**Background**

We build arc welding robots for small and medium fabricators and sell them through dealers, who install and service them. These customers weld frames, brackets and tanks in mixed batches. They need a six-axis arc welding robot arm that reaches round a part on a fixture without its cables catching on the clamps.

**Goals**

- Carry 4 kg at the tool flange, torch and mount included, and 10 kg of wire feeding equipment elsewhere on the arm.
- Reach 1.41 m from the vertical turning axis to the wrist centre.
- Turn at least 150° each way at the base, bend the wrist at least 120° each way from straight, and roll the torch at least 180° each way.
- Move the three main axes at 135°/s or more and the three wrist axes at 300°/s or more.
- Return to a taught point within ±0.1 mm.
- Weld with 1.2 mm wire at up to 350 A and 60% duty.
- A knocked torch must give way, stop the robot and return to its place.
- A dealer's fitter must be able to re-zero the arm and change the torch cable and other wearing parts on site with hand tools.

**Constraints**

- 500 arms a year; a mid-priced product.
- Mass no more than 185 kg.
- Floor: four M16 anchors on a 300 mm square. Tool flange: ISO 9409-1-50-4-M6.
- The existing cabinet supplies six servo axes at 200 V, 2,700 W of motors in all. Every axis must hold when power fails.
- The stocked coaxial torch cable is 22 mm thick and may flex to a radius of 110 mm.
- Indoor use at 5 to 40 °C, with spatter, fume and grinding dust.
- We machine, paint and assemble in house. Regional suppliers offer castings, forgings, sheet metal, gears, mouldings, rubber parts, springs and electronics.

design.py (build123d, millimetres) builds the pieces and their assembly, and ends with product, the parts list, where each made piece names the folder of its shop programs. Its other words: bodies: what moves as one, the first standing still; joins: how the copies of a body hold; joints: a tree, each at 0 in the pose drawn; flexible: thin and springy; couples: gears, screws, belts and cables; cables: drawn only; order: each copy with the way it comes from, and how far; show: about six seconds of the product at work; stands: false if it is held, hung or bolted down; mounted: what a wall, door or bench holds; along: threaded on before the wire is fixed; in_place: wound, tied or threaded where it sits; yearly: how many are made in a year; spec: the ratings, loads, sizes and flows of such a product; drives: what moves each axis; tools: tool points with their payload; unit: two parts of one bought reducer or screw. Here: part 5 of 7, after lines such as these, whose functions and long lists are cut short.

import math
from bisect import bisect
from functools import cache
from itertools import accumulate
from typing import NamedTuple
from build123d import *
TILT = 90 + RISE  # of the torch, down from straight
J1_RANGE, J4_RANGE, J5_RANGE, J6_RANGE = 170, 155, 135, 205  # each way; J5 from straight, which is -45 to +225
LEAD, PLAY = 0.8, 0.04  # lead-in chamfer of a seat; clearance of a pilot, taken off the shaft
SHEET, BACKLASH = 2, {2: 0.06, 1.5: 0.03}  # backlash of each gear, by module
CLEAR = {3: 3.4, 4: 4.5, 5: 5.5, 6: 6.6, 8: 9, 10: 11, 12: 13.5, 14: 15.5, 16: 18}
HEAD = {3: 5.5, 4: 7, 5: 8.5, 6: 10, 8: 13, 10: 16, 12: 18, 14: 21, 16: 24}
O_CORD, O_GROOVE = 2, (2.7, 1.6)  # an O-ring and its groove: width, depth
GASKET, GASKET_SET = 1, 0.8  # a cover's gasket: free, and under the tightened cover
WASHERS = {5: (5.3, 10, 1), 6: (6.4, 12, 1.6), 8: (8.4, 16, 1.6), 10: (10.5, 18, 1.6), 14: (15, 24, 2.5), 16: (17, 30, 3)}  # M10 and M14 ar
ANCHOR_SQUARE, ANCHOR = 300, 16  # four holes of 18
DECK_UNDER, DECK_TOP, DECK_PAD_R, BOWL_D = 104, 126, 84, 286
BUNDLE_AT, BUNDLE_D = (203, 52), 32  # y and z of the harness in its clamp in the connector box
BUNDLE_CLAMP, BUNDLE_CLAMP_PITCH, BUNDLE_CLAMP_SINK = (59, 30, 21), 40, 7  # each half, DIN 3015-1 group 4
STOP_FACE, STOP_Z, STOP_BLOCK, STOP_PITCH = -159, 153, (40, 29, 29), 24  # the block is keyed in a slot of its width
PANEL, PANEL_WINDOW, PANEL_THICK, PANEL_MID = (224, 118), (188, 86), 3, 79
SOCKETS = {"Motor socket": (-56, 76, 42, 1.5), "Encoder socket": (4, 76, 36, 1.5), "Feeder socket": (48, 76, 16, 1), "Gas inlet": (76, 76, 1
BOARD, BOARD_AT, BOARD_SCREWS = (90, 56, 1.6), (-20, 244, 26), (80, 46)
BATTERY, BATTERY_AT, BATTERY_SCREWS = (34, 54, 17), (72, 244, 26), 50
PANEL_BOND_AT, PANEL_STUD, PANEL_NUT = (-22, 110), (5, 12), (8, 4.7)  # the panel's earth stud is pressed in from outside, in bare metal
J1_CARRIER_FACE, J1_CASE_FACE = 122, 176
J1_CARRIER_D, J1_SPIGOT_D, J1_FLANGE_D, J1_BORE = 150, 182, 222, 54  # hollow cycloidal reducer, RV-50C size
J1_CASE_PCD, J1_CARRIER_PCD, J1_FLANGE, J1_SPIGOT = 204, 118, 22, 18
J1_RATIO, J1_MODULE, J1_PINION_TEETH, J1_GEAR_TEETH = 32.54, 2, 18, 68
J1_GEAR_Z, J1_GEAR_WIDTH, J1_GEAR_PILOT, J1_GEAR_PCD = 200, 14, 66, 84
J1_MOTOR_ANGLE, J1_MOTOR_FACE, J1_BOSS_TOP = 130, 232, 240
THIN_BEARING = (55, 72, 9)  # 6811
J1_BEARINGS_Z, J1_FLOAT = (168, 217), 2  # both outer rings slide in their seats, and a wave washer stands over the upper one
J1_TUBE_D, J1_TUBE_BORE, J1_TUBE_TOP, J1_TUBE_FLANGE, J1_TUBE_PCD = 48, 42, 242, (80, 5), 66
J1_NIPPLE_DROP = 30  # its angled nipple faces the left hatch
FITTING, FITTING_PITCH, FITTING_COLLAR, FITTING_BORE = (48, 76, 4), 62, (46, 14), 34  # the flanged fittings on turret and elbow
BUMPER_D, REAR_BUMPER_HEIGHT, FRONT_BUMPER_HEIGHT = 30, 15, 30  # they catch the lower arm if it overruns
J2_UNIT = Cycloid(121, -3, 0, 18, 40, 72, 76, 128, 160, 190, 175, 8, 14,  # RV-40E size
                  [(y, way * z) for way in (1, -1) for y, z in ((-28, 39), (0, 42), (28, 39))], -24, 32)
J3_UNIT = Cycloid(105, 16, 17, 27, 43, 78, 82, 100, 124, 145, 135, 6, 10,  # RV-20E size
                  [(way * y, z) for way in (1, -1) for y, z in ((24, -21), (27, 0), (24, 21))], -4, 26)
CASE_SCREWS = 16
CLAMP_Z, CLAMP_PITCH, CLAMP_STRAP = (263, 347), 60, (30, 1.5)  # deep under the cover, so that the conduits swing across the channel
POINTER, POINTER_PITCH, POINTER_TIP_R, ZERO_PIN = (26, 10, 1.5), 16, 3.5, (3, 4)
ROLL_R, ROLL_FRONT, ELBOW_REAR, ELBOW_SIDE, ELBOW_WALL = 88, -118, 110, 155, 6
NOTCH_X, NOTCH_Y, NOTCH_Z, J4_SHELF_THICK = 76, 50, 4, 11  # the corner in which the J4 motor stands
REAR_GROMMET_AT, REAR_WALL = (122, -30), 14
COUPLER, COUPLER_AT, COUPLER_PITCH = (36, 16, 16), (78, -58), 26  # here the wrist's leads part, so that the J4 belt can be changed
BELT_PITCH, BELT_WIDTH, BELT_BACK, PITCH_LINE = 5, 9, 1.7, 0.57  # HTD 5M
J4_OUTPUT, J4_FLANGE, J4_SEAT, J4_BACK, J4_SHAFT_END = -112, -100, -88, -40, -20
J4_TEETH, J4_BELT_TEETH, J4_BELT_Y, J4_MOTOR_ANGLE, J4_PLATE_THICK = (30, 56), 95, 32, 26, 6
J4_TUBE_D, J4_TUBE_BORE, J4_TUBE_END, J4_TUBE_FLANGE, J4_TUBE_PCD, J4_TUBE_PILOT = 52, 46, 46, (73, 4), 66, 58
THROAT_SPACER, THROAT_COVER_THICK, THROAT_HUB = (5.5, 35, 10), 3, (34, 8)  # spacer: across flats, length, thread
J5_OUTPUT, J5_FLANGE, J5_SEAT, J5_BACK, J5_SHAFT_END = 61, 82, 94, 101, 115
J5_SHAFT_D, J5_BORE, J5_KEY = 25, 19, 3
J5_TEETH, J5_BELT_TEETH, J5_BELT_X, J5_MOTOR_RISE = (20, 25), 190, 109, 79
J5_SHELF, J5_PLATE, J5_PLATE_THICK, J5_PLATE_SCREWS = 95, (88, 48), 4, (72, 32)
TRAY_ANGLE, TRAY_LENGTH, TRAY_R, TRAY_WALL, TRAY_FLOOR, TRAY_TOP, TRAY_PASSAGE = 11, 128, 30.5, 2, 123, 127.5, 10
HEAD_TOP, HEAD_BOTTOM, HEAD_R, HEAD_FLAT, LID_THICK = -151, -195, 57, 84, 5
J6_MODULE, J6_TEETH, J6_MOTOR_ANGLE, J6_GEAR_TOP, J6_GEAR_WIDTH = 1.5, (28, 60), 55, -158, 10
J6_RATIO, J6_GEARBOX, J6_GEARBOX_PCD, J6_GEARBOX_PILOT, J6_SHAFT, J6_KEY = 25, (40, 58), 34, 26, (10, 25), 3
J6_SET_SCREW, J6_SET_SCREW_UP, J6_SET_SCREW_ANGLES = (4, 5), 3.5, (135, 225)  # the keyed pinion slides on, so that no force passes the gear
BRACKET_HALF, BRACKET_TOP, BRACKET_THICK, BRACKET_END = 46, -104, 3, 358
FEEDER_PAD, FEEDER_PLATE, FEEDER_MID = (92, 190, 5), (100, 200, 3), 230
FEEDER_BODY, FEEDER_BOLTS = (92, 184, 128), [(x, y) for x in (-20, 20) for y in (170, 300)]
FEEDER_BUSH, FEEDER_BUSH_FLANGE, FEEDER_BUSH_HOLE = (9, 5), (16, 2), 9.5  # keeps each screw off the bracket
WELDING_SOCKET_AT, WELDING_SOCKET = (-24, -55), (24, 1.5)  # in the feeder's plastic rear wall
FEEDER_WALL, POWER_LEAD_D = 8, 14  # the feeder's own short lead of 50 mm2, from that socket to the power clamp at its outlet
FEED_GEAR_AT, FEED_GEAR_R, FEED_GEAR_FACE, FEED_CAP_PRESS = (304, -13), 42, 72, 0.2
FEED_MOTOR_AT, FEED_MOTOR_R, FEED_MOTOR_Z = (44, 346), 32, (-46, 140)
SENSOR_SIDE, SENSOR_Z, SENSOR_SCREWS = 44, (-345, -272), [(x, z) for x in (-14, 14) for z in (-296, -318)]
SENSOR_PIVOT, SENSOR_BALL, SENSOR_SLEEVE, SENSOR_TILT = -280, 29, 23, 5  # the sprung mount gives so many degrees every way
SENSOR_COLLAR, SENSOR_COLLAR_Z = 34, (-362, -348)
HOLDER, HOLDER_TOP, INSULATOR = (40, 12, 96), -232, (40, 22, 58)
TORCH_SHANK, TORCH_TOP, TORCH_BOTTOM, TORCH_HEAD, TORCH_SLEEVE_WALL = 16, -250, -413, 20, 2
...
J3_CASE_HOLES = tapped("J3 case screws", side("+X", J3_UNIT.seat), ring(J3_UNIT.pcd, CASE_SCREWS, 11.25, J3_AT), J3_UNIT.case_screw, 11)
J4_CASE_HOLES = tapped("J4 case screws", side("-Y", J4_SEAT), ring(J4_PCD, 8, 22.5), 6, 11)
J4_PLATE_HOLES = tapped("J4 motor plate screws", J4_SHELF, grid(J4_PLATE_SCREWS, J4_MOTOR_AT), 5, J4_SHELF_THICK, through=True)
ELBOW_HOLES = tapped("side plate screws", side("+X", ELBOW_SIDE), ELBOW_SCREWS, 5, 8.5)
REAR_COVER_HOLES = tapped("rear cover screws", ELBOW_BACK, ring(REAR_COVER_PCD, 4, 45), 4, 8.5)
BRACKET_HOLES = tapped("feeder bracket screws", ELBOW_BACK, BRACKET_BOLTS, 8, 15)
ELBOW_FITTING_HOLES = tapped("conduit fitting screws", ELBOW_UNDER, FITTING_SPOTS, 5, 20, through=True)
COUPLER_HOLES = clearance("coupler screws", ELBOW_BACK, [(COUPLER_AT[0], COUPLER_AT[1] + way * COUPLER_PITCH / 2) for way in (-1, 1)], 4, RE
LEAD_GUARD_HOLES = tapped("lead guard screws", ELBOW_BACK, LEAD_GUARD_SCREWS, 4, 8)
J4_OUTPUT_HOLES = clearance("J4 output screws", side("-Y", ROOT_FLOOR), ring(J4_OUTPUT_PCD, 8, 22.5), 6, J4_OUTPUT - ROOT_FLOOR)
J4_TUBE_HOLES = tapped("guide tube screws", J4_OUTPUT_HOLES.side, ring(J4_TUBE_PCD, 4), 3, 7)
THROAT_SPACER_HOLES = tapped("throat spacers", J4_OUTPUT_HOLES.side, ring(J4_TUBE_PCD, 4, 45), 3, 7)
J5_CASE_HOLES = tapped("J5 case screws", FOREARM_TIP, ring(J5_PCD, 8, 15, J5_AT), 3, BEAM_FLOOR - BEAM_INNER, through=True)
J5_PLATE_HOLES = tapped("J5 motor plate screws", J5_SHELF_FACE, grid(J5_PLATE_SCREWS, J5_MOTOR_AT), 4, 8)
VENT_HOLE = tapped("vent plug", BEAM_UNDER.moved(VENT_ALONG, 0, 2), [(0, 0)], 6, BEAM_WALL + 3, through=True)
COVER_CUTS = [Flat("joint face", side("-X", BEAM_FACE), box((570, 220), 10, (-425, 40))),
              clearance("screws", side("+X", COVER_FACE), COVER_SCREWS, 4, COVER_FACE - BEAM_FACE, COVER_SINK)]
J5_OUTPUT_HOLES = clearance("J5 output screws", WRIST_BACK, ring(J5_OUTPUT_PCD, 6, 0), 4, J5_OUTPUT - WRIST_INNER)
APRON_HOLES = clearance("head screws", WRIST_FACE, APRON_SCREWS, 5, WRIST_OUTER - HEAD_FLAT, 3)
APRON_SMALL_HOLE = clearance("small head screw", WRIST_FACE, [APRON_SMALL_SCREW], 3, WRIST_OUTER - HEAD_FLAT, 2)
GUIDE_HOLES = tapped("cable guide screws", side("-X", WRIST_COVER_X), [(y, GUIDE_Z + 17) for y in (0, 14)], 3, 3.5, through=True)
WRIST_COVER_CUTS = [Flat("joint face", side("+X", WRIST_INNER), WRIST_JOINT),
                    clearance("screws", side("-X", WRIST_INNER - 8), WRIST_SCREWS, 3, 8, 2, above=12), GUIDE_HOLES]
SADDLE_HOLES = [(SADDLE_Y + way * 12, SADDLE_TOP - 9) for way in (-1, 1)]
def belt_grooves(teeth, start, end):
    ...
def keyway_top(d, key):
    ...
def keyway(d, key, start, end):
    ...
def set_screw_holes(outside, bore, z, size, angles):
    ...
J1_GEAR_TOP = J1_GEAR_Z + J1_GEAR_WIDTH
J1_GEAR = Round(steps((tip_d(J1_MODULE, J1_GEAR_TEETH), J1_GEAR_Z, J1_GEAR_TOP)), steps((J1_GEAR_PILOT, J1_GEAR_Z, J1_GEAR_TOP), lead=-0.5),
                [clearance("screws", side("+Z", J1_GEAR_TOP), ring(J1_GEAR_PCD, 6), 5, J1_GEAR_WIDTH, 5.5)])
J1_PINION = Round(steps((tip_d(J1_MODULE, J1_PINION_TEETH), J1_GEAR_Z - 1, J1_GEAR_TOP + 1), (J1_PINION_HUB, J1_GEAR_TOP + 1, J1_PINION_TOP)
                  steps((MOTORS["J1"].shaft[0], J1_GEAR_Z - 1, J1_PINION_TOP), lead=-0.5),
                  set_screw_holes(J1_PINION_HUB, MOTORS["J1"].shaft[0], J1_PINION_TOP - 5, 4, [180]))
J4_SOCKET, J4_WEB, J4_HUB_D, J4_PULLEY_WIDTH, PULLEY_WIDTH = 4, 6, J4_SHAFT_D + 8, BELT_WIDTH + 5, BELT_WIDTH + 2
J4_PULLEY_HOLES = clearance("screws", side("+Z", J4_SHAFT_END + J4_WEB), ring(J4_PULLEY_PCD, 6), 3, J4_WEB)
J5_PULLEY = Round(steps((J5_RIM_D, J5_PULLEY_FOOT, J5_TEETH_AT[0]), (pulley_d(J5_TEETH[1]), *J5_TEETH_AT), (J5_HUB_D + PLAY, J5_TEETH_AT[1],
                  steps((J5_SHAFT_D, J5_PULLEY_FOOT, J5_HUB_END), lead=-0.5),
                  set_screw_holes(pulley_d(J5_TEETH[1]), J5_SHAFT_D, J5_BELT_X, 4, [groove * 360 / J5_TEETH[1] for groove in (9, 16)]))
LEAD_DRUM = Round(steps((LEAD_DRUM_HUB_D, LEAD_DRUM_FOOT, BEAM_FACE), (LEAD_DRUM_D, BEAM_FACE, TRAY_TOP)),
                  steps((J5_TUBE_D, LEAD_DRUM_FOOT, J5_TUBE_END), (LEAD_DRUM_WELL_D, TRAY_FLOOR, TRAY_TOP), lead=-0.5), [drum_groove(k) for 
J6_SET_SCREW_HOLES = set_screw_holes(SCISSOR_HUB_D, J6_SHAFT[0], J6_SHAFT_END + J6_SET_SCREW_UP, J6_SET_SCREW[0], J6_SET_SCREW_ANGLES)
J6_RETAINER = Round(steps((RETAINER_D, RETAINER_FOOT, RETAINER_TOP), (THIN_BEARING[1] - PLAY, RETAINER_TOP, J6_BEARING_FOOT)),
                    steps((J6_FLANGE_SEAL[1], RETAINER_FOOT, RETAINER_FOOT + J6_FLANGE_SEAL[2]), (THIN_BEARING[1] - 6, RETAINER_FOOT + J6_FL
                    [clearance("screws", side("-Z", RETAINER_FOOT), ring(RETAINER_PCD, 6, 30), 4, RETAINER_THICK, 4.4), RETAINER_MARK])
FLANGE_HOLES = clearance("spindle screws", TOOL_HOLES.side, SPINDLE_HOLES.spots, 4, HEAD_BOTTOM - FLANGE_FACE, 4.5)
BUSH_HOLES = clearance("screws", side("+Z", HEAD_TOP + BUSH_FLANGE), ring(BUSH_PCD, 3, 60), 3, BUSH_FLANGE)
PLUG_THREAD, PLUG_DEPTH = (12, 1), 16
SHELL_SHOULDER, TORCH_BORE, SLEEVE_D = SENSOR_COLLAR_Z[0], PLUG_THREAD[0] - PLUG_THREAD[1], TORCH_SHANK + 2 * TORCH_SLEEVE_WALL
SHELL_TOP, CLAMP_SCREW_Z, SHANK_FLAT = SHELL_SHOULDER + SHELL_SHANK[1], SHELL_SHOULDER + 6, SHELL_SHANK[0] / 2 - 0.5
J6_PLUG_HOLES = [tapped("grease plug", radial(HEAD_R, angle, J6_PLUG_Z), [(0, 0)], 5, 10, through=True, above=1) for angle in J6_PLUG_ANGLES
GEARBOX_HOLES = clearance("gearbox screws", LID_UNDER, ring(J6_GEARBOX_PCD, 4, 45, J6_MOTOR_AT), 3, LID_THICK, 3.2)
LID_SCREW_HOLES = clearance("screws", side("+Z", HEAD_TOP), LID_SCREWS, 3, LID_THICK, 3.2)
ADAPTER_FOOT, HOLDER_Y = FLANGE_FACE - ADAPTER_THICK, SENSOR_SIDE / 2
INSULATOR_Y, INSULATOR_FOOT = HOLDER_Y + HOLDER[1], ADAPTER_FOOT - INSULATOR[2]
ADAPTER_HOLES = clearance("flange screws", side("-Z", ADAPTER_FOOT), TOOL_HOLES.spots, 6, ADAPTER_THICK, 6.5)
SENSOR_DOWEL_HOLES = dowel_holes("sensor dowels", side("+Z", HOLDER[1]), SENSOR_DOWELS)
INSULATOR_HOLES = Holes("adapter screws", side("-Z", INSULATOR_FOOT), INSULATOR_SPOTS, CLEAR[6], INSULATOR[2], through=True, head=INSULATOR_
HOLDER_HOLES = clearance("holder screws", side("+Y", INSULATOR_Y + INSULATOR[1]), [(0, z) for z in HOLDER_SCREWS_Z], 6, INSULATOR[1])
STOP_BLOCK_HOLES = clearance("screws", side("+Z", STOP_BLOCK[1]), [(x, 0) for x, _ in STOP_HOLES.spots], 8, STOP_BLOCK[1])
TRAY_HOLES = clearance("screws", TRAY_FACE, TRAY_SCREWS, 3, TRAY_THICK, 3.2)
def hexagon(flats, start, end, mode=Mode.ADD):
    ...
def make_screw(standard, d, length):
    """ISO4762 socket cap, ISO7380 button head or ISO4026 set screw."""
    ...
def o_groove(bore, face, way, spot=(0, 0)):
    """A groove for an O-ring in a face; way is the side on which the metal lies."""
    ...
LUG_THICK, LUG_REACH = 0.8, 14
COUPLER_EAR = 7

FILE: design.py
COUPLER_THREADS = tapped("screws", side("+Y", ELBOW_REAR - REAR_WALL), COUPLER_HOLES.spots, 4, COUPLER_EAR, through=True)
COUPLER_Y = ELBOW_REAR - REAR_WALL - COUPLER[1] / 2


def make_wrist_socket():
    with BuildPart() as socket:
        prism(box(COUPLER[1:], 2, (COUPLER_Y, COUPLER_AT[1])), across, COUPLER_AT[0] - 4, COUPLER_AT[0] + COUPLER[0] / 2)
        prism(box((8, COUPLER_PITCH + 8), 3, COUPLER_AT), along, ELBOW_REAR - REAR_WALL - COUPLER_EAR, ELBOW_REAR - REAR_WALL)
        machine(COUPLER_THREADS)
    return socket.part


def make_wrist_plug():
    with BuildPart() as wrist_plug:
        prism(box(COUPLER[1:], 2, (COUPLER_Y, COUPLER_AT[1])), across, COUPLER_AT[0] - COUPLER[0] / 2, COUPLER_AT[0] - 4, 1)
    return wrist_plug.part


NIPPLE_THREAD = 6


@cache
def make_grease_nipple():
    with BuildPart() as nipple:
        turned([(0, -NIPPLE_THREAD), (5, -NIPPLE_THREAD), (6, 0.5 - NIPPLE_THREAD), (6, 3), (4.6, 4), (4.6, 5.5), (6.5, 7.5), (4, 10), (0, 10)])
        hexagon(7, 0, 3)
    return nipple.part


def make_angled_nipple():
    """With an extension; its head points along x."""
    with BuildPart() as nipple:
        turned([(0, -NIPPLE_THREAD), (5, -NIPPLE_THREAD), (6, 0.5 - NIPPLE_THREAD), (6, 0), (0, 0)])
        hexagon(8, 0, J1_NIPPLE_DROP + 4)
        turned([(0, 0), (4.6, 0), (4.6, 7.5), (6.5, 9.5), (4, 12), (0, 12)], side("+X", 0).at(0, J1_NIPPLE_DROP))
    return nipple.part


def make_feeder_bush():
    with BuildPart() as bush:
        turned([(6.2, -FEEDER_BUSH[1]), (FEEDER_BUSH[0], -FEEDER_BUSH[1]), (FEEDER_BUSH[0], 0), (FEEDER_BUSH_FLANGE[0], 0), FEEDER_BUSH_FLANGE, (6.2, FEEDER_BUSH_FLANGE[1])])
    return bush.part


BUMPER_STUD = 10


@cache
def make_bumper(height):
    with BuildPart() as bumper:
        tube(0, BUMPER_D, 0, height)
        fillet(edges_on(bumper.part, level(height)), 6)
        tube(0, 8, -BUMPER_STUD, 0)
    return bumper.part


EYE = (25, 45, 17)  # DIN 580 M10: inside, outside, thread


@cache
def make_eye_bolt():
    with BuildPart() as eye:
        turned([(0, -EYE[2]), (10, -EYE[2]), (10, 0), (EYE[0], 0), (EYE[0] - 6, 8), (0, 8)])
        with Locations(Pos(0, 0, EYE[1] / 2 + 1) * Rot(90, 0, 0)):
            Torus((EYE[0] + EYE[1]) / 4, (EYE[1] - EYE[0]) / 4)
    return eye.part


@cache
def make_saddle_clamp(d, pitch):
    r, (width, t) = d / 2, CLAMP_STRAP
    with BuildPart() as clamp:
        prism(box((pitch + 16, width), 3), level, 0, t)
        prism([(0, r, r + t), (-r - t, 0, 0), (r + t, 0, 0)], along, -width / 2, width / 2)
        prism([(0, r, r), (-r, -1, 0), (r, -1, 0)], along, -width, width, mode=Mode.SUBTRACT)
        machine(clearance("screws", side("+Z", t), [(way * pitch / 2, 0) for way in (-1, 1)], 6, t))
    return clamp.part


SOCKET_INSIDE, SOCKET_NUT = 16, 4


def make_gas_inlet(d):
    with BuildPart() as inlet:
        turned([(4, -SOCKET_INSIDE), (d, -SOCKET_INSIDE), (d, 0), (d - 2, 0), (d - 2, 8), (d - 4, 9), (d - 4, 12), (d - 2, 13), (d - 2, 16), (d - 5, 20), (4, 20)])
        hexagon(d + 5, 0, 5)
        tube(0, 4, 0, 5, mode=Mode.SUBTRACT)
    return inlet.part


def make_socket(d):
    """A bulkhead socket, with a key that clocks its plug."""
    with BuildPart() as socket:
        turned([(0, -SOCKET_INSIDE), (d, -SOCKET_INSIDE), (d, 0), (d + 8, 0), (d + 8, 3), (d, 3), (d, 20), (d - 4, 20), (d - 4, 8), (0, 8)])
        with Locations((0, d / 2 - 2, 12)):
            Box(2, 3, 12)
    return socket.part


BATTERY_EAR = 3


def make_battery():
    with BuildPart() as battery:
        prism(box(BATTERY[:2], 3), level, 0, BATTERY[2])
        fillet(edges_on(battery.part, level(BATTERY[2])), 2.5)
        prism(box((BATTERY_SCREWS + 9, 12), 4), level, 0, BATTERY_EAR)
        machine(clearance("screws", side("+Z", BATTERY_EAR), [(way * BATTERY_SCREWS / 2, 0) for way in (-1, 1)], 3, BATTERY_EAR))
    return battery.part


# ================================================================ Servo motors
GAP = 0.1  # between the fixed and the turning parts of a bought unit


def motor_section(motor):
    """The square body, hollowed at its corners for the flange screws."""
    corner = HEAD[motor.screw] / 2 + 1
    with BuildSketch() as section:
        RectangleRounded(motor.side, motor.side, 3)
        with PolarLocations(motor.pcd / 2 - corner + motor.side / 4, 4, 45):
            RectangleRounded(motor.side / 2, motor.side / 2, corner, mode=Mode.SUBTRACT)
    return section.sketch


def rotor_profile(motor, gap=0.0):
    """Bearing journals, magnets and brake disc, from the encoder to the flange."""
    stator, brake, _ = motor.lengths
    runs = [(motor.shaft[0], -stator - brake - 4, -stator - 8), (0.6 * motor.side, -stator - 8, -stator - 4), (motor.shaft[0], -stator - 4, 6 - stator),
            (0.45 * motor.side, 6 - stator, -motor.flange - 2), (motor.shaft[0] + 1, -motor.flange - 2, PILOT_HEIGHT)]
    wide = [k % 2 for k in range(len(runs))]
    return [(d + 2 * gap, z + way * gap * (1 if big else -1)) for (d, *ends), big in zip(runs, wide) for z, way in zip(ends, (-1, 1))]


def rotor_room(motor):
    profile = rotor_profile(motor, GAP / 2)
    turned([(0, profile[0][1] - 1), (profile[0][0], profile[0][1] - 1), *profile[1:-1], (profile[-1][0], PILOT_HEIGHT), (0, PILOT_HEIGHT)], mode=Mode.SUBTRACT)


def plug_places(motor):
    """Where the power and brake cable and the encoder cable leave: (x, z) of each, and the plugs' size."""
    stator, brake, encoder = motor.lengths
    if motor.side < 60:
        return [(motor.side / 2 + 5, -20), (motor.side / 2 + 5, -30)], 7
    return [(motor.side / 2 + 14, -stator - brake / 2), (motor.cap / 2 + 14, -stator - brake - encoder / 2)], 14


def plug(motor, k):
    (x, z), d = plug_places(motor)[0][k], plug_places(motor)[1]
    start = x - (14 if d > 7 else 5)
    turned([(0, start - 1), (d + 2, start - 1), (d + 2, start + 3), (d, start + 3), (d, x), (0, x)], side("+X", 0).at(0, z))


def make_stator(motor, flanged=True):
    with BuildPart() as stator:
        extrude(motor_section(motor), -motor.lengths[0])
        prism(box((motor.side, motor.side), 5), level, -motor.flange, 0)
        turned([(0, 0), (motor.pilot - PLAY, 0), (motor.pilot - PLAY, PILOT_HEIGHT - 0.5), (motor.pilot - 1, PILOT_HEIGHT), (0, PILOT_HEIGHT)])
        rotor_room(motor)
        if motor.side >= 80:
            o_groove(motor.pilot + 3, 0, -1)
        if flanged:
            machine(clearance("screws", side("+Z", 0), ring(motor.pcd, 4, 45), motor.screw, motor.flange))
        for k in range(2 * (motor.side < 60)):
            plug(motor, k)
    return stator.part


def make_brake(motor):
    with BuildPart() as brake:
        extrude(Pos(0, 0, -motor.lengths[0]) * motor_section(motor), -motor.lengths[1])
        rotor_room(motor)
        if motor.side >= 60:
            plug(motor, 0)
    return brake.part


def make_encoder(motor):
    front, back = -sum(motor.lengths[:2]), -sum(motor.lengths)
    with BuildPart() as encoder:
        prism([(*spot, 2) for spot in ring((motor.cap - 4) / math.cos(math.pi / 8), 8, 22.5)], level, front, back)
        fillet(edges_on(encoder.part, level(back)), 1.5)
        rotor_room(motor)
        if motor.side >= 60:
            plug(motor, 1)
    return encoder.part


def shaft_key(d, key, start, end):
    """A parallel key DIN 6885, h9 wide; the hub's keyway is JS9."""
    prism(box((keyway_top(d, key) - 0.2, key - PLAY), 0, (keyway_top(d, key) / 2 - 0.1, 0)), level, start, end)


END_SCREW = 6
SHAFT_END_HOLES = {name: tapped("end screw", side("+Z", MOTORS[name].shaft[1]), [(0, 0)], END_SCREW, 14) for name in ("J2", "J3")}


def make_rotor(name):
    motor = MOTORS[name]
    (d, length, key), profile = motor.shaft, rotor_profile(motor)
    with BuildPart() as rotor:
        turned([(0, profile[0][1]), *profile, (d - 0.02, PILOT_HEIGHT), (d - 0.02, length - 0.5), (d - 1, length), (0, length)])
        if key:
            shaft_key(d, key, PILOT_HEIGHT + 5, length - 2)
        if name in SHAFT_END_HOLES:
            machine(SHAFT_END_HOLES[name])
    return rotor.part


# ================================================================ Reducers
J1_CASE_TOP, J1_CARRIER_TOP, J1_FLANGE_FOOT = J1_CASE_FACE + J1_SPIGOT, J1_CASE_FACE + 12, J1_CASE_FACE - J1_FLANGE
J1_CARRIER_THREADS = tapped("base screws", side("-Z", J1_CARRIER_FACE), J1_CARRIER_HOLES.spots, 10, 20)
J1_SLEEVE_THREADS = tapped("gear screws", side("+Z", J1_GEAR_Z), ring(J1_GEAR_PCD, 6), 5, 8, through=True)
SLEEVE_TEETH_D, GREASE_PORT = 76, 10
# Bores of the O-rings that close the grease rooms; the screws of cases and carriers all lie outside them
O_RINGS = {"J1 case": J1_SPIGOT_D + 3, "J1 carrier": 100, "J1 tube": J1_TUBE_D, "J2 case": J2_UNIT.spigot_d - 3, "J2 carrier": 46, "J2 port": 14,
           "J3 case": J3_UNIT.spigot_d - 3, "J3 carrier": 33, **{f"{joint} motor": MOTORS[joint].pilot + 3 for joint in ("J1", "J2", "J3")}}


def main_bearings(d, start, end, gap=0.0):
    """The outside of a carrier, with the two angular contact races that hold it in its case."""
    return [(d + gap, start), (d + gap, start + 10 - gap), (d + 12 + gap, start + 16 - gap), (d + 12 + gap, end - 16 + gap), (d + gap, end - 10 + gap), (d + gap, end)]


def make_j1_case():
    foot = DECK_TOP + 3
    with BuildPart() as case:
        races = main_bearings(J1_CARRIER_D - PLAY, foot, J1_CARRIER_TOP, GAP)
        turned(steps((J1_SPIGOT_D - PLAY, foot, J1_FLANGE_FOOT), (J1_FLANGE_D, J1_FLANGE_FOOT, J1_CASE_FACE), (J1_SPIGOT_D - PLAY, J1_CASE_FACE, J1_CASE_TOP), lead=1)
               + [(races[-1][0], J1_CASE_TOP)] + races[-2::-1])
        o_groove(O_RINGS["J1 case"], J1_CASE_FACE, -1)
        machine(clearance("screws", TURRET_UNDER._replace(out=Vector(0, 0, 1)), J1_CASE_HOLES.spots, 10, J1_FLANGE))
    return case.part


def make_j1_carrier():
    d, seat = J1_CARRIER_D - PLAY, J1_BEARINGS_Z[0]
    with BuildPart() as carrier:
        turned([(J1_BORE, J1_CARRIER_FACE), (d - 1, J1_CARRIER_FACE), (d, J1_CARRIER_FACE + 0.5), *main_bearings(d, DECK_TOP + 3, J1_CARRIER_TOP)[1:],
                (SLEEVE_TEETH_D + 1, J1_CARRIER_TOP), (SLEEVE_TEETH_D + 1, seat + THIN_BEARING[2]), (THIN_BEARING[1], seat + THIN_BEARING[2]), (THIN_BEARING[1], seat),
                (THIN_BEARING[1] - 6, seat), (THIN_BEARING[1] - 6, seat - 2), (J1_BORE, seat - 2)])
        o_groove(O_RINGS["J1 carrier"], J1_CARRIER_FACE, 1)
        tube(0, 6, J1_CARRIER_FACE, J1_CARRIER_TOP, Pos(*J1_GREASE_AT), Mode.SUBTRACT)
        machine(J1_CARRIER_THREADS)
    return carrier.part

def make_j1_input():
    """The hollow centre pinion, with a journal at each end and a flange for the centre gear."""
    journal, shoulder, low, high = THIN_BEARING[0] + 0.01, THIN_BEARING[0] + 5, J1_BEARINGS_Z[0] + THIN_BEARING[2], J1_BEARINGS_Z[1]
    with BuildPart() as sleeve:
        turned(steps((journal, J1_BEARINGS_Z[0], low), (shoulder, low, low + 2), (SLEEVE_TEETH_D, low + 2, J1_GEAR_Z - 8), (J1_GEAR_PCD + 12, J1_GEAR_Z - 8, J1_GEAR_Z),
                     (J1_GEAR_PILOT - PLAY, J1_GEAR_Z, J1_GEAR_TOP), (shoulder, J1_GEAR_TOP, high), (journal, high, high + THIN_BEARING[2]))
               + [(J1_TUBE_D + 1.5, high + THIN_BEARING[2]), (J1_TUBE_D + 1.5, J1_BEARINGS_Z[0])])
        machine(J1_SLEEVE_THREADS)
    return sleeve.part


def output_threads(unit):
    return tapped("output screws", side("+Z", unit.output), unit.output_spots, unit.output_screw, 25)


def case_groove(unit):
    return (unit.back + unit.seat) / 2


def make_cycloid_case(unit, start):
    with BuildPart() as case:
        turned(steps((unit.spigot_d - PLAY, unit.back, unit.seat), (unit.flange_d, unit.seat, unit.flange), (unit.spigot_d - PLAY, unit.flange, unit.front), lead=1)
               + main_bearings(unit.carrier_d - PLAY, unit.back, unit.front, GAP)[::-1])
        tube(unit.spigot_d - 3, unit.spigot_d, case_groove(unit) - O_GROOVE[0] / 2, case_groove(unit) + O_GROOVE[0] / 2, mode=Mode.SUBTRACT)
        machine(clearance("screws", side("+Z", unit.flange), ring(unit.pcd, CASE_SCREWS, start), unit.case_screw, unit.flange - unit.seat))
    return case.part


def make_cycloid_carrier(unit, o_ring, ports=()):
    d, bore = unit.carrier_d - PLAY, unit.input_d + 2
    with BuildPart() as carrier:
        turned([(bore, unit.back), *main_bearings(d, unit.back, unit.front)[:-1], (d, unit.output - 0.5), (d - 1, unit.output), (bore, unit.output)])
        o_groove(o_ring, unit.output, -1)
        for spot in ports:
            tube(0, GREASE_PORT, unit.back, unit.output, Pos(*spot), Mode.SUBTRACT)
            o_groove(O_RINGS["J2 port"], unit.output, -1, spot)
        machine(output_threads(unit))
    return carrier.part


INPUT_WEB = 10


def make_input_gear(unit, motor):
    """Keyed on the motor's shaft and held by a screw in its end; drawn from the motor's flange."""
    d, length, key = motor.shaft
    with BuildPart() as gear:
        turned([(d, PILOT_HEIGHT + 2), (unit.input_d, PILOT_HEIGHT + 2), (unit.input_d, length + INPUT_WEB - 1), (unit.input_d - 2, length + INPUT_WEB),
                (CLEAR[END_SCREW], length + INPUT_WEB), (CLEAR[END_SCREW], length), (d, length)])
        keyway(d, key, PILOT_HEIGHT, length)
    return gear.part


J4_OUTPUT_THREADS = tapped("output screws", side("-Z", J4_OUTPUT), J4_OUTPUT_HOLES.spots, 6, 14)
J4_INPUT_THREADS = tapped("pulley screws", side("+Z", J4_SHAFT_END), J4_PULLEY_HOLES.spots, 3, 8)
J5_OUTPUT_THREADS = tapped("output screws", side("-Z", J5_OUTPUT), J5_OUTPUT_HOLES.spots, 4, 10)


def wave_output(d, flange, back, gap=0.0):
    """The outside of a strain wave unit's output: inner ring of the crossed roller bearing, and flexspline."""
    return [(d - 16 + gap, flange - gap), (d - 16 + gap, flange + 2 - gap), (d - 10 + gap, flange + 5), (d - 16 + gap, flange + 8 + gap),
            (0.76 * d + gap, flange + 8 + gap), (0.76 * d + gap, back - 4 + gap)]


def wave_generator(d, start, back, gap=0.0):
    """The outside of the hollow input shaft with its cam."""
    return [(d + gap, start - gap), (d + gap, back - 12 - gap), (1.25 * d + gap, back - 12 - gap), (1.25 * d + gap, back - 6 + gap), (d + gap, back - 6 + gap)]


def make_wave_case(output_d, flange_d, body_d, shaft_d, flange, seat, back, holes):
    with BuildPart() as case:
        inside = wave_output(output_d, flange, back, GAP)
        turned([(inside[0][0], flange), (flange_d, flange), (flange_d, seat), (body_d - PLAY, seat), (body_d - PLAY, back - 0.5), (body_d - 1, back),
                (shaft_d + GAP, back), (shaft_d + GAP, inside[-1][1]), *inside[:0:-1]])
        machine(clearance("screws", side("-Z", flange), holes[0], holes[1], seat - flange))
    return case.part


def make_wave_output(output_d, shaft_d, bore, face, flange, back, threads, pilot=0):
    with BuildPart() as output:
        outside = wave_output(output_d, flange, back)
        turned([(bore, face), (output_d - 1, face), (output_d - PLAY, face + 0.5), (output_d - PLAY, flange - 1), (outside[0][0], flange - 1), *outside[1:],
                (shaft_d + GAP, outside[-1][1]), *wave_generator(shaft_d, face + 6, back, GAP)[::-1], (bore, face + 6 - GAP)])
        if pilot:
            turned([(bore, face - 3), (pilot - 1, face - 3), (pilot - PLAY, face - 2.5), (pilot - PLAY, face), (bore, face)])
        machine(threads)
    return output.part


def make_wave_generator(shaft_d, bore, face, back, end, threads=(), key=0):
    with BuildPart() as generator:
        d = shaft_d - 0.02
        turned([(0, face + 6), *wave_generator(d, face + 6, back), (d, end - 0.3), (d - 0.6, end), (0, end)])
        if key:
            shaft_key(shaft_d, key, end - PULLEY_WIDTH, end - 1)
        tube(0, bore, face, end, mode=Mode.SUBTRACT)
        machine(*threads)
    return generator.part


GEARBOX_THREADS = tapped("lid screws", side("+Z", 0), ring(J6_GEARBOX_PCD, 4, 45), 3, 8)


def planet_carrier(gap=0.0):
    reach = MOTORS["J6"].shaft[1] - J6_GEARBOX[1] + 0.5
    return [(0, reach - gap), (24 + gap, reach - gap), (24 + gap, -4 + gap), (J6_SHAFT[0] + 2 + gap, -4 + gap), (J6_SHAFT[0] + 2 + gap, PILOT_HEIGHT)]


def make_gearbox_housing():
    size, length = J6_GEARBOX
    with BuildPart() as housing:
        prism(box((size, size), 5), level, -length, 0)
        turned([(0, 0), (J6_GEARBOX_PILOT - PLAY, 0), (J6_GEARBOX_PILOT - PLAY, PILOT_HEIGHT - 0.5), (J6_GEARBOX_PILOT - 1, PILOT_HEIGHT), (0, PILOT_HEIGHT)])
        turned(planet_carrier(GAP) + [(0, PILOT_HEIGHT)], mode=Mode.SUBTRACT)
        tube(0, MOTORS["J6"].pilot, -length, PILOT_HEIGHT - length, mode=Mode.SUBTRACT)
        tube(0, MOTORS["J6"].shaft[0] + 2, -length, -10, mode=Mode.SUBTRACT)
        machine(GEARBOX_THREADS)
    return housing.part


def make_gearbox_shaft():
    d, length = J6_SHAFT[0] - 0.02, J6_SHAFT[1]  # a sliding fit, as on the motors' shafts
    shoulder = HEAD_TOP - J6_GEAR_TOP - 0.5
    with BuildPart() as shaft:
        turned(planet_carrier()[:-1] + [(J6_SHAFT[0] + 2, shoulder), (d, shoulder), (d, length - 0.5), (d - 1, length), (0, length)])
        shaft_key(J6_SHAFT[0], J6_KEY, shoulder + 1, length - 1)
    return shaft.part


def small_pulley_hole(teeth, motor, middle):
    return set_screw_holes(pulley_d(teeth), motor.shaft[0], middle, 4, [180])[0]


def make_small_pulley(teeth, motor, middle):
    """A stock pulley with two flanges, drawn from the motor's flange."""
    d, low, high = pulley_d(teeth), middle - BELT_WIDTH / 2 - 1, middle + BELT_WIDTH / 2 + 1
    with BuildPart() as pulley:
        tube(motor.shaft[0], d, low, high)
        belt_grooves(teeth, low, high)
        tube(motor.shaft[0], d + 6, low - 1, low)
        tube(motor.shaft[0], d + 6, high, high + 1)
        keyway(motor.shaft[0], motor.shaft[2], low - 1, high + 1)
        machine(small_pulley_hole(teeth, motor, middle))
    return pulley.part


def make_belt(teeth, large_at, small_at):
    """The back of a toothed belt; its teeth lie in the pulleys' grooves."""
    wheels = [(*large_at, pulley_d(teeth[1]) / 2), (*small_at, pulley_d(teeth[0]) / 2)]
    with BuildPart() as belt:
        prism(wheels, level, -BELT_WIDTH / 2, BELT_WIDTH / 2, -BELT_BACK)
        prism(wheels, level, -BELT_WIDTH, BELT_WIDTH, mode=Mode.SUBTRACT)
    return belt.part


# ================================================================ Wire feeder, shock sensor and consumables
FEEDER_FOOT = BRACKET_TOP + FEEDER_PAD[2]
FEEDER_THREADS = tapped("screws", side("-Z", FEEDER_FOOT + FEEDER_PLATE[2]), FEEDER_BOLTS, 6, 18)
FEEDER_FRONT, FEEDER_REAR, FEEDER_TOP = FEEDER_MID - FEEDER_BODY[1] / 2, FEEDER_MID + FEEDER_BODY[1] / 2, FEEDER_FOOT + FEEDER_PLATE[2] + FEEDER_BODY[2]
FEEDER_OUTLET, WELDING_PLACE = FEEDER_FRONT - 14, side("+Y", FEEDER_REAR).at(*WELDING_SOCKET_AT)


def make_feeder_foot():
    with BuildPart() as foot:
        prism(box(FEEDER_PLATE[:2], 4, (0, FEEDER_MID)), level, FEEDER_FOOT, FEEDER_FOOT + FEEDER_PLATE[2])
        machine(clearance("screws", side("-Z", FEEDER_FOOT), FEEDER_BOLTS, 6, FEEDER_PLATE[2]))
    return foot.part


def make_feeder_housing():
    """With the four feed rolls, the power clamp and the gas valve inside, and the worm gear and motor behind."""
    floor = FEEDER_FOOT + FEEDER_PLATE[2]
    with BuildPart() as housing:
        prism(box(FEEDER_BODY[:2], 8, (0, FEEDER_MID)), level, floor, FEEDER_TOP)
        fillet(edges_on(housing.part, level(FEEDER_TOP)), 6)
        tube(0, 2 * FEED_GEAR_R, 0, FEED_GEAR_FACE - 8, side("+X", 0).at(*FEED_GEAR_AT))
        tube(0, 2 * FEED_MOTOR_R - 12, FEED_MOTOR_Z[0], FEEDER_TOP + 1, Pos(*FEED_MOTOR_AT))
        tube(0, 2 * FEED_MOTOR_R, FEEDER_TOP - 8, FEED_MOTOR_Z[1], Pos(*FEED_MOTOR_AT))
        fillet(edges_on(housing.part, level(FEED_MOTOR_Z[1])), 8)
        tube(0, 2 * FEED_GEAR_R - 8, FEED_GEAR_FACE - 12, FEED_GEAR_FACE + 10, side("+X", 0).at(*FEED_GEAR_AT), Mode.SUBTRACT)
        tube(0, TORCH_CABLE_D + 8, FEEDER_OUTLET, FEEDER_FRONT, J4_AXIS)
        turned([(3, FEEDER_REAR), (16, FEEDER_REAR), (16, FEEDER_REAR + 24), (12, FEEDER_REAR + 30), (3, FEEDER_REAR + 30)], J4_AXIS)
        tube(0, WELDING_SOCKET[0], -SOCKET_INSIDE - 3, 0, WELDING_PLACE, Mode.SUBTRACT)
        prism(box((FEEDER_BODY[0] - 2 * FEEDER_WALL, FEEDER_TOP - FEEDER_WALL - WELDING_SOCKET_AT[1] + POWER_LEAD_D), 4, (0, (FEEDER_TOP - FEEDER_WALL + WELDING_SOCKET_AT[1] - POWER_LEAD_D) / 2)),
              along, FEEDER_FRONT + FEEDER_WALL, FEEDER_REAR - SOCKET_INSIDE - 3, mode=Mode.SUBTRACT)
        machine(FEEDER_THREADS)
    return housing.part


def make_feeder_cap():
    with BuildPart() as cap:
        tube(0, 2 * FEED_GEAR_R - 8 + FEED_CAP_PRESS, FEED_GEAR_FACE - 12, FEED_GEAR_FACE, side("+X", 0).at(*FEED_GEAR_AT))
        fillet(edges_on(cap.part, across(FEED_GEAR_FACE)), 5)
    return cap.part


SENSOR_THREADS = tapped("holder screws", side("+Y", HOLDER_Y), SENSOR_SCREWS, 5, 8.5)
SENSOR_CLAMP = tapped("torch clamp", side("+X", SENSOR_COLLAR / 2), [(0, CLAMP_SCREW_Z)], 5, (SENSOR_COLLAR - SHELL_SHANK[0]) / 2 + 1, through=True)
SENSOR_POD, SENSOR_TOP, MOUNT_TOP = (32, 14, 84), SENSOR_Z[1] + 14, TORCH_TOP - 3


def make_shock_sensor():
    """The fixed housing, whose bore flares both ways from the mount's seat."""
    with BuildPart() as sensor:
        prism(box((SENSOR_SIDE, SENSOR_SIDE), 6), level, *SENSOR_Z)
        fillet(edges_on(sensor.part, level(SENSOR_Z[0])), 4)
        turned([(0, SENSOR_Z[1]), (SENSOR_SIDE - 2, SENSOR_Z[1]), (SENSOR_SIDE - 6, SENSOR_TOP), (0, SENSOR_TOP)])
        turned([(0, SENSOR_Z[0]), *((SENSOR_SLEEVE + 1 + 2 * slope(z - SENSOR_PIVOT, SENSOR_TILT), z) for z in (SENSOR_Z[0], SENSOR_PIVOT, SENSOR_TOP)), (0, SENSOR_TOP)], mode=Mode.SUBTRACT)
        with Locations((0, 0, SENSOR_PIVOT)):
            Sphere((SENSOR_BALL + GAP) / 2, mode=Mode.SUBTRACT)
        machine(SENSOR_THREADS, over_dowels(SENSOR_DOWEL_HOLES)._replace(side=SENSOR_THREADS.side))
    return sensor.part


def make_sensor_mount():
    """Carries the torch. Springs hold it on a three-point seat, and a knock tips it off and opens the contact"""
    with BuildPart() as mount:
        with Locations((0, 0, SENSOR_PIVOT)):
            Sphere(SENSOR_BALL / 2)
        tube(0, SENSOR_SLEEVE, SENSOR_COLLAR_Z[1], MOUNT_TOP)
        turned([(0, SENSOR_COLLAR_Z[0]), *steps((SENSOR_COLLAR, *SENSOR_COLLAR_Z), lead=1), (0, SENSOR_COLLAR_Z[1])])
        tube(0, SLEEVE_D + 0.1, SENSOR_COLLAR_Z[0], MOUNT_TOP, mode=Mode.SUBTRACT)
        tube(0, SHELL_SHANK[0], SENSOR_COLLAR_Z[0], SHELL_TOP + 0.5, mode=Mode.SUBTRACT)
        machine(SENSOR_CLAMP)
    return mount.part


def make_sensor_switch():
    top = SENSOR_Z[1] - 4
    with BuildPart() as switch:
        prism([(0, top - 14, SENSOR_POD[0] / 2 - 2), (0, top - SENSOR_POD[2] + 16, SENSOR_POD[0] / 2)], along, -SENSOR_SIDE / 2, -SENSOR_SIDE / 2 - SENSOR_POD[1])
        fillet(edges_on(switch.part, along(-SENSOR_SIDE / 2 - SENSOR_POD[1])), 8)
        tube(0, SENSOR_COLLAR + 2 + 2 * slope(SENSOR_PIVOT - SENSOR_COLLAR_Z[0], SENSOR_TILT), top - SENSOR_POD[2] - 1, SENSOR_Z[0], mode=Mode.SUBTRACT)
    return switch.part


PLUG_HEIGHT, SENSOR_LEAD = 10, (3, TORCH_TOP + 4)  # the lead's diameter, and where it leaves the plug


def make_cable_plug():
    with BuildPart() as cable_plug:
        hexagon(TORCH_CABLE_D - 3, 0, PLUG_HEIGHT)
        tube(0, PLUG_THREAD[0], 2 - PLUG_DEPTH, 0)
        tube(0, 6, -PLUG_DEPTH, PLUG_HEIGHT, mode=Mode.SUBTRACT)
    return cable_plug.part


def make_plug_boot():
    """Pushed down the cable over the plug, and on to the mount's nose."""
    low, high = MOUNT_TOP - BOOT[1], TORCH_TOP + PLUG_HEIGHT + BOOT[2]
    with BuildPart() as boot:
        turned([(SENSOR_SLEEVE - 0.3, low), (BOOT[0], low), (BOOT[0], high - BOOT[2]), (TORCH_CABLE_D + 2, high), (TORCH_CABLE_D, high), (TORCH_CABLE_D, MOUNT_TOP), (SENSOR_SLEEVE - 0.3, MOUNT_TOP)])
        tube(0, SENSOR_LEAD[0], 0, BOOT[0], side("-Y", 0).at(0, SENSOR_LEAD[1]), Mode.SUBTRACT)
    return boot.part


WIRE_D, TIP_LENGTH = 1.2, 26


def make_contact_tip():
    with BuildPart() as tip:
        turned([(WIRE_D + 0.2, -3), (3.5, -6), (6, -6), (6, 0), (8, 0), (8, TIP_LENGTH - 8), (4.5, TIP_LENGTH), (WIRE_D + 0.2, TIP_LENGTH)])
    return tip.part


# ================================================================ Where the parts stand
FLIP = Rot(180, 0, 0)
BASE, TURRET, ARM, HOUSING, FOREARM, HAND, TORCH = "base", "turret", "lower arm", "elbow", "forearm", "wrist", "torch"
SPRUNG = "sprung torch"  # all that the shock sensor's mount carries
FRAMES = {BASE: FLOOR, TURRET: FLOOR, ARM: SHOULDER, HOUSING: ELBOW, FOREARM: ELBOW, HAND: WRIST, TORCH: WRIST, SPRUNG: WRIST}


def meshing(angle, teeth):
    """The turn of a pinion that stands at that angle from its wheel."""
    return Rot(0, 0, angle + 180 + 180 / teeth[0] + angle * teeth[1] / teeth[0])


def aimed(origin, plugs, shaft):
    return Location(Plane(origin, plugs, shaft))


J1_PINION_PLACE = Pos(*J1_MOTOR_AT) * meshing(J1_MOTOR_ANGLE, (J1_PINION_TEETH, J1_GEAR_TEETH))
J6_PINION_PLACE = WRIST * Pos(*J6_MOTOR_AT) * meshing(J6_MOTOR_ANGLE, J6_TEETH)
J6_GEARBOX_PLACE = WRIST * aimed((*J6_MOTOR_AT, HEAD_TOP), (1, 0, 0), (0, 0, -1))
MOTOR_PLACES = {
    "J1": aimed((*J1_MOTOR_AT, J1_MOTOR_FACE), (*polar(-1, J1_MOTOR_ANGLE), 0), (0, 0, -1)),
    "J2": aimed((J2_UNIT.motor_face, *J2_AT), (0, 1, 0), (1, 0, 0)),
    "J3": ELBOW * aimed((J3_UNIT.motor_face, *J3_AT), (0, 1, 0), (1, 0, 0)),
    "J4": ELBOW * aimed((J4_MOTOR_AT[0], NOTCH_Y + J4_PLATE_THICK, J4_MOTOR_AT[1]), (0, 0, -1), (0, -1, 0)),
    "J5": ELBOW * aimed((J5_SHELF, *J5_MOTOR_AT), (0, -1, 0), (1, 0, 0)),
    "J6": J6_GEARBOX_PLACE * Pos(0, 0, -J6_GEARBOX[1])}
J1_ROTOR_PLACE = J1_PINION_PLACE * Pos(0, 0, J1_MOTOR_FACE) * FLIP
J4_LINE, J5_LINE = ELBOW * J4_AXIS, ELBOW * J5_AXIS
TRAY_PLACE = J5_LINE * Rot(0, 0, TRAY_ANGLE)
LEAD_DRUM_TURN = 270 - LEAD_DRUM.cuts[1].angles[1] - (J5_RANGE - TILT)  # with the torch tilted fully down, the encoder lead runs straight into its groove
J4_BELT_AT, J5_BELT_AT = NOTCH_Y + J4_PLATE_THICK - J4_BELT_Y, J5_BELT_X - J5_SHELF  # from the motors' flanges
J4_PULLEY_HOLE = small_pulley_hole(J4_TEETH[0], MOTORS["J4"], J4_BELT_AT)
J5_PULLEY_HOLE = small_pulley_hole(J5_TEETH[0], MOTORS["J5"], J5_BELT_AT)
PANEL_Y, REAR_COVER_Y = BOX_REAR + GASKET_SET + PANEL_THICK, ELBOW_REAR + GASKET_SET + SHEET
PANEL_FACE, COVER_PLACE = side("+Y", PANEL_Y), ELBOW * Pos(GASKET_SET, 0, 0)
SOCKET_PLACES = {name: PANEL_FACE.at(x, z) for name, (x, z, _, _) in SOCKETS.items()}
ANCHOR_GRIP = ANCHOR_SEAT.origin.Z + WASHERS[ANCHOR][2]  # the anchor bolts go on into the floor plate of the cell
STOP_BLOCK_PLACE = STOP_HOLES.side.at(0, STOP_Z)
HOLDER_PLACE = WRIST * Location(along(INSULATOR_Y))
O_SINK = O_GROOVE[1] / 2


def places(frame, holes, lift=0.0):
    return [frame * place for place in holes.places(lift)]


def sunk(frame, holes):
    """Where the heads bear in counterbored holes."""
    return places(frame, holes, -holes.head[1] if holes.head else 0)


def set_screws(frame, cuts, bore, length):
    """Set screws whose tips bear on a shaft."""
    return [frame * holes.side.at(lift=bore / 2 + length - math.hypot(*tuple(holes.side.origin)[:2])) for holes in cuts]


def motor_screws(name):
    motor = MOTORS[name]
    return [MOTOR_PLACES[name] * Pos(*spot, -motor.flange) * FLIP for spot in ring(motor.pcd, 4, 45)]


CAP, BUTTON, GRUB = "ISO4762", "ISO7380", "ISO4026"
PANEL_STUD_PLACE = side("-Y", PANEL_Y).at(*PANEL_BOND_AT)
BOND_PLACES = [BOX_BOND_HOLE.places()[0], SHOULDER * ARM_BOND_HOLE.places()[0] * Rot(0, 0, -90), PANEL_STUD_PLACE * Pos(0, 0, PANEL_THICK + WASHERS[5][2]) * Rot(0, 0, -90)]
THROAT_SPACERS, J4_WASHERS = places(ELBOW, THROAT_SPACER_HOLES, J4_TUBE_FLANGE[1]), places(ELBOW, J4_OUTPUT_HOLES)
FITTING_PLACES = [TURRET_FITTING_HOLES.side.at(), ELBOW * ELBOW_UNDER.at()]
POINTER_PLACES = [frame * holes.side.at() for frame, holes in zip((FLOOR, SHOULDER, SHOULDER, ELBOW, ELBOW), POINTER_HOLES)]
FEEDER_BUSHES = [ELBOW * side("-Z", BRACKET_TOP - BRACKET_THICK).at(*spot) for spot in FEEDER_BOLTS]
FEEDER_WASHERS = [place * Pos(0, 0, FEEDER_BUSH_FLANGE[1]) for place in FEEDER_BUSHES]
J2_WASHERS, J3_WASHERS, INSULATOR_WASHERS = sunk(SHOULDER, J2_OUTPUT_HOLES), sunk(SHOULDER, J3_OUTPUT_HOLES), sunk(WRIST, INSULATOR_HOLES)
CLAMP_PLACES = [Pos(0, *BUNDLE_AT), TURRET_CLAMP_PLACE]


def on_washers(washers, size):
    return [place * Pos(0, 0, WASHERS[size][2]) for place in washers]


# name: body, standard, size, length, places. All go in with thread locker; in holes that open into a grease room, with thread sealant.
SCREWS = {
    "J1 carrier screw": (BASE, CAP, 10, 35, J1_CARRIER_HOLES.places()),
    "J1 tube screw": (BASE, CAP, 5, 12, J1_TUBE_HOLES.places(J1_TUBE_FLANGE[1])),
    "Harness clamp screw": (BASE, CAP, 6, 45, BUNDLE_HOLES.places(2 * BUNDLE_CLAMP[2] - BUNDLE_CLAMP_SINK)),
    "Hatch screw": (BASE, BUTTON, 5, 8, [place for holes in HATCH_HOLES for place in holes.places(SHEET)]),
    "Box screw": (BASE, CAP, 8, 20, BOX_HOLES.places(BOX_END_WALL)),
    "Stop block screw": (BASE, CAP, 8, 45, sunk(STOP_BLOCK_PLACE, STOP_BLOCK_HOLES)),
    "Lid screw": (BASE, BUTTON, 5, 10, LID_HOLES.places(GASKET_SET + SHEET)),
    "Panel screw": (BASE, CAP, 5, 12, PANEL_HOLES.places(GASKET_SET + PANEL_THICK)),
    "Board screw": (BASE, CAP, 3, 6, BOARD_HOLES.places(BOARD[2])),

    "Battery screw": (BASE, CAP, 3, 8, BATTERY_HOLES.places(BATTERY_EAR)),
    "Earth screw": (BASE, CAP, 8, 10, EARTH_HOLE.places(WASHERS[8][2])),
    "Box bonding screw": (BASE, CAP, 5, 8, BOX_BOND_HOLE.places(LUG_THICK)),
    "J1 case screw": (TURRET, CAP, 10, 35, J1_CASE_HOLES.places(J1_FLANGE)),
    "J1 gear screw": ("J1 input", CAP, 5, 16, sunk(FLOOR, J1_GEAR.cuts[0])),
    "J1 pinion screw": ("J1 rotor", GRUB, 4, 6, set_screws(J1_PINION_PLACE, J1_PINION.cuts, MOTORS["J1"].shaft[0], 6)),
    "J1 motor screw": (TURRET, CAP, 6, 16, motor_screws("J1")),
    "J1 grease plug": (TURRET, GRUB, 6, 8, J1_VENT_HOLE.places()),
    "Turret fitting screw": (TURRET, CAP, 5, 12, TURRET_FITTING_HOLES.places(FITTING[2])),
    "Hood screw": (TURRET, CAP, 5, 12, sunk(FLOOR, HOOD_CUTS[1])),
    "Turret plate screw": (TURRET, CAP, 5, 8, SIDE_HOLES.places(SHEET)),
    "Turret plate bolt": (TURRET, CAP, 8, 12, SIDE_BOLT_HOLES.places(SHEET)),
    "Turret clamp screw": (TURRET, BUTTON, 6, 60, TURRET_CLAMP_HOLES.places()),
    "Zero plate screw": (TURRET, BUTTON, 3, 5, ZERO_PLATE_HOLES.places(POINTER[2])),
    "J1 pointer screw": (TURRET, CAP, 3, 6, POINTER_HOLES[0].places(POINTER[2])),
    "J2 case screw": (TURRET, CAP, 8, 35, J2_CASE_HOLES.places(J2_UNIT.flange - J2_UNIT.seat)),
    "J2 motor screw": (TURRET, CAP, 8, 25, motor_screws("J2")),
    "J2 end screw": ("J2 rotor", CAP, END_SCREW, 20, places(MOTOR_PLACES["J2"], SHAFT_END_HOLES["J2"], INPUT_WEB)),
    "J2 output screw": (ARM, CAP, 14, 35, on_washers(J2_WASHERS, 14)),
    "J3 output screw": (ARM, CAP, 10, 30, on_washers(J3_WASHERS, 10)),
    "Grease plug": (ARM, GRUB, 10, 10, [place for holes in GREASE_HOLES for place in places(SHOULDER, holes)]),
    "Arm bonding screw": (ARM, CAP, 5, 8, places(SHOULDER, ARM_BOND_HOLE, LUG_THICK)),
    "Clamp screw": (ARM, CAP, 6, 10, places(SHOULDER, CLAMP_HOLES, CLAMP_STRAP[1])),
    "Harness cover screw": (ARM, BUTTON, 5, 10, places(SHOULDER, HARNESS_HOLES, SHEET)),
    "Arm pointer screw": (ARM, CAP, 3, 6, [place for holes in POINTER_HOLES[1:3] for place in places(SHOULDER, holes, POINTER[2])]),
    "J3 case screw": (HOUSING, CAP, 6, 25, places(ELBOW, J3_CASE_HOLES, J3_UNIT.flange - J3_UNIT.seat)),
    "J3 motor screw": (HOUSING, CAP, 8, 20, motor_screws("J3")),
    "J3 end screw": ("J3 rotor", CAP, END_SCREW, 20, places(MOTOR_PLACES["J3"], SHAFT_END_HOLES["J3"], INPUT_WEB)),
    "J4 case screw": (HOUSING, CAP, 6, 20, places(ELBOW, J4_CASE_HOLES, J4_SEAT - J4_FLANGE)),
    "J4 pulley screw": ("J4 input", CAP, 3, 12, places(J4_LINE, J4_PULLEY_HOLES)),
    "J4 motor pulley screw": ("J4 rotor", GRUB, 4, 10, set_screws(MOTOR_PLACES["J4"], [J4_PULLEY_HOLE], MOTORS["J4"].shaft[0], 10)),
    "J4 motor screw": (HOUSING, CAP, 5, 12, motor_screws("J4")),
    "J4 plate screw": (HOUSING, CAP, 5, 12, places(ELBOW, J4_PLATE_HOLES, J4_PLATE_THICK)),
    "Elbow fitting screw": (HOUSING, CAP, 5, 12, places(ELBOW, ELBOW_FITTING_HOLES, FITTING[2])),
    "Coupler screw": (HOUSING, CAP, 4, 20, places(ELBOW, COUPLER_HOLES)),
    "Elbow plate screw": (HOUSING, BUTTON, 5, 10, places(ELBOW, ELBOW_HOLES, GASKET_SET + SHEET)),
    "Rear cover screw": (HOUSING, BUTTON, 4, 10, places(ELBOW, REAR_COVER_HOLES, GASKET_SET + SHEET)),
    "Lead guard screw": (HOUSING, BUTTON, 4, 8, places(ELBOW, LEAD_GUARD_HOLES, SHEET)),
    "Bracket screw": (HOUSING, CAP, 8, 16, places(ELBOW, BRACKET_HOLES, BRACKET_THICK)),
    "Feeder screw": (HOUSING, CAP, 6, 30, on_washers(FEEDER_WASHERS, 6)),
    "Saddle screw": (HOUSING, BUTTON, 6, 16, [ELBOW * side("+X", BRACKET_HALF).at(*spot) for spot in SADDLE_HOLES]),
    "J4 output screw": (FOREARM, CAP, 6, 40, on_washers(J4_WASHERS, 6)),
    "J4 tube screw": (FOREARM, CAP, 3, 8, places(ELBOW, J4_TUBE_HOLES, J4_TUBE_FLANGE[1])),
    "Throat cover screw": (FOREARM, BUTTON, 3, 8, [place * Pos(0, 0, THROAT_SPACER[1] + THROAT_COVER_THICK) for place in THROAT_SPACERS]),
    "Forearm pointer screw": (FOREARM, CAP, 3, 6, [place for holes in POINTER_HOLES[3:] for place in places(ELBOW, holes, POINTER[2])]),
    "Vent plug": (FOREARM, CAP, 6, 8, places(ELBOW, VENT_HOLE)),
    "J5 case screw": (FOREARM, CAP, 3, 20, places(ELBOW, J5_CASE_HOLES, J5_SEAT - J5_FLANGE)),
    "J5 pulley screw": ("J5 input", GRUB, 4, 4, set_screws(J5_LINE, J5_PULLEY.cuts, J5_SHAFT_D, 4)),
    "J5 motor pulley screw": ("J5 rotor", GRUB, 4, 8, set_screws(MOTOR_PLACES["J5"], [J5_PULLEY_HOLE], MOTORS["J5"].shaft[0], 8)),
    "J5 motor screw": (FOREARM, CAP, 4, 10, motor_screws("J5")),
    "J5 plate screw": (FOREARM, CAP, 4, 10, places(ELBOW, J5_PLATE_HOLES, J5_PLATE_THICK)),
    "Lead tray screw": (FOREARM, CAP, 3, 12, sunk(TRAY_PLACE, TRAY_HOLES)),
    "Forearm cover screw": (FOREARM, CAP, 4, 16, sunk(COVER_PLACE, COVER_CUTS[1])),
    "J5 output screw": (HAND, CAP, 4, 16, places(WRIST, J5_OUTPUT_HOLES)),
    "Head screw": (HAND, CAP, 5, 16, sunk(WRIST, APRON_HOLES)),
    "Small head screw": (HAND, CAP, 3, 12, sunk(WRIST, APRON_SMALL_HOLE)),
    "J6 lid screw": (HAND, CAP, 3, 8, sunk(WRIST, LID_SCREW_HOLES)),
    "Gearbox screw": (HAND, CAP, 3, 8, sunk(WRIST, GEARBOX_HOLES)),
    "J6 pinion screw": ("J6 input", GRUB, *J6_SET_SCREW, set_screws(J6_PINION_PLACE, J6_SET_SCREW_HOLES, J6_SHAFT[0], J6_SET_SCREW[1])),
    "Retainer screw": (HAND, CAP, 4, 12, sunk(WRIST, J6_RETAINER.cuts[0])),
    "J6 grease plug": (HAND, GRUB, 5, 6, [place for holes in J6_PLUG_HOLES for place in places(WRIST, holes)]),
    "Bush screw": (HAND, CAP, 3, 14, places(WRIST, BUSH_HOLES)),
    "Wrist cover screw": (HAND, CAP, 3, 12, sunk(WRIST, WRIST_COVER_CUTS[1])),
    "Guide screw": (HAND, CAP, 3, 5, places(WRIST, GUIDE_HOLES, SHEET)),
    "Flange screw": (TORCH, CAP, 4, 20, sunk(WRIST, FLANGE_HOLES)),
    "Adapter screw": (TORCH, CAP, 6, 12, sunk(WRIST, ADAPTER_HOLES)),
    "Insulator screw": (TORCH, CAP, 6, 55, on_washers(INSULATOR_WASHERS, 6)),
    "Holder screw": (TORCH, CAP, 6, 35, places(WRIST, HOLDER_HOLES, WASHERS[6][2])),
    "Sensor screw": (TORCH, CAP, 5, 20, places(WRIST, SENSOR_THREADS, HOLDER[1])),
    "Torch clamp screw": (SPRUNG, GRUB, 5, 6, places(WRIST, SENSOR_CLAMP, SHANK_FLAT + 6 - SENSOR_COLLAR / 2)),
}


def screws(name):
    _, standard, size, length, where = SCREWS[name]
    return [place * make_screw(standard, size, length) for place in where]


# ================================================================ Harness
def way(body, *points, r=0.0, frame=None):
    """Corners of a cable's way, in the frame of a body: each is (body, point, bend radius)."""
    return [(body, ((frame or FRAMES[body]) * Pos(*point)).position, r) for point in points]


def wound(body, frame, r, start, end):
    """The corners of an arc about the z axis of a frame, from one angle to another."""
    count = math.ceil(abs(end - start) / 90)
    half = (end - start) / count / 2
    return way(body, *(polar(r / math.cos(math.radians(half)), start + (2 * k + 1) * half) for k in range(count)), r=r, frame=frame)
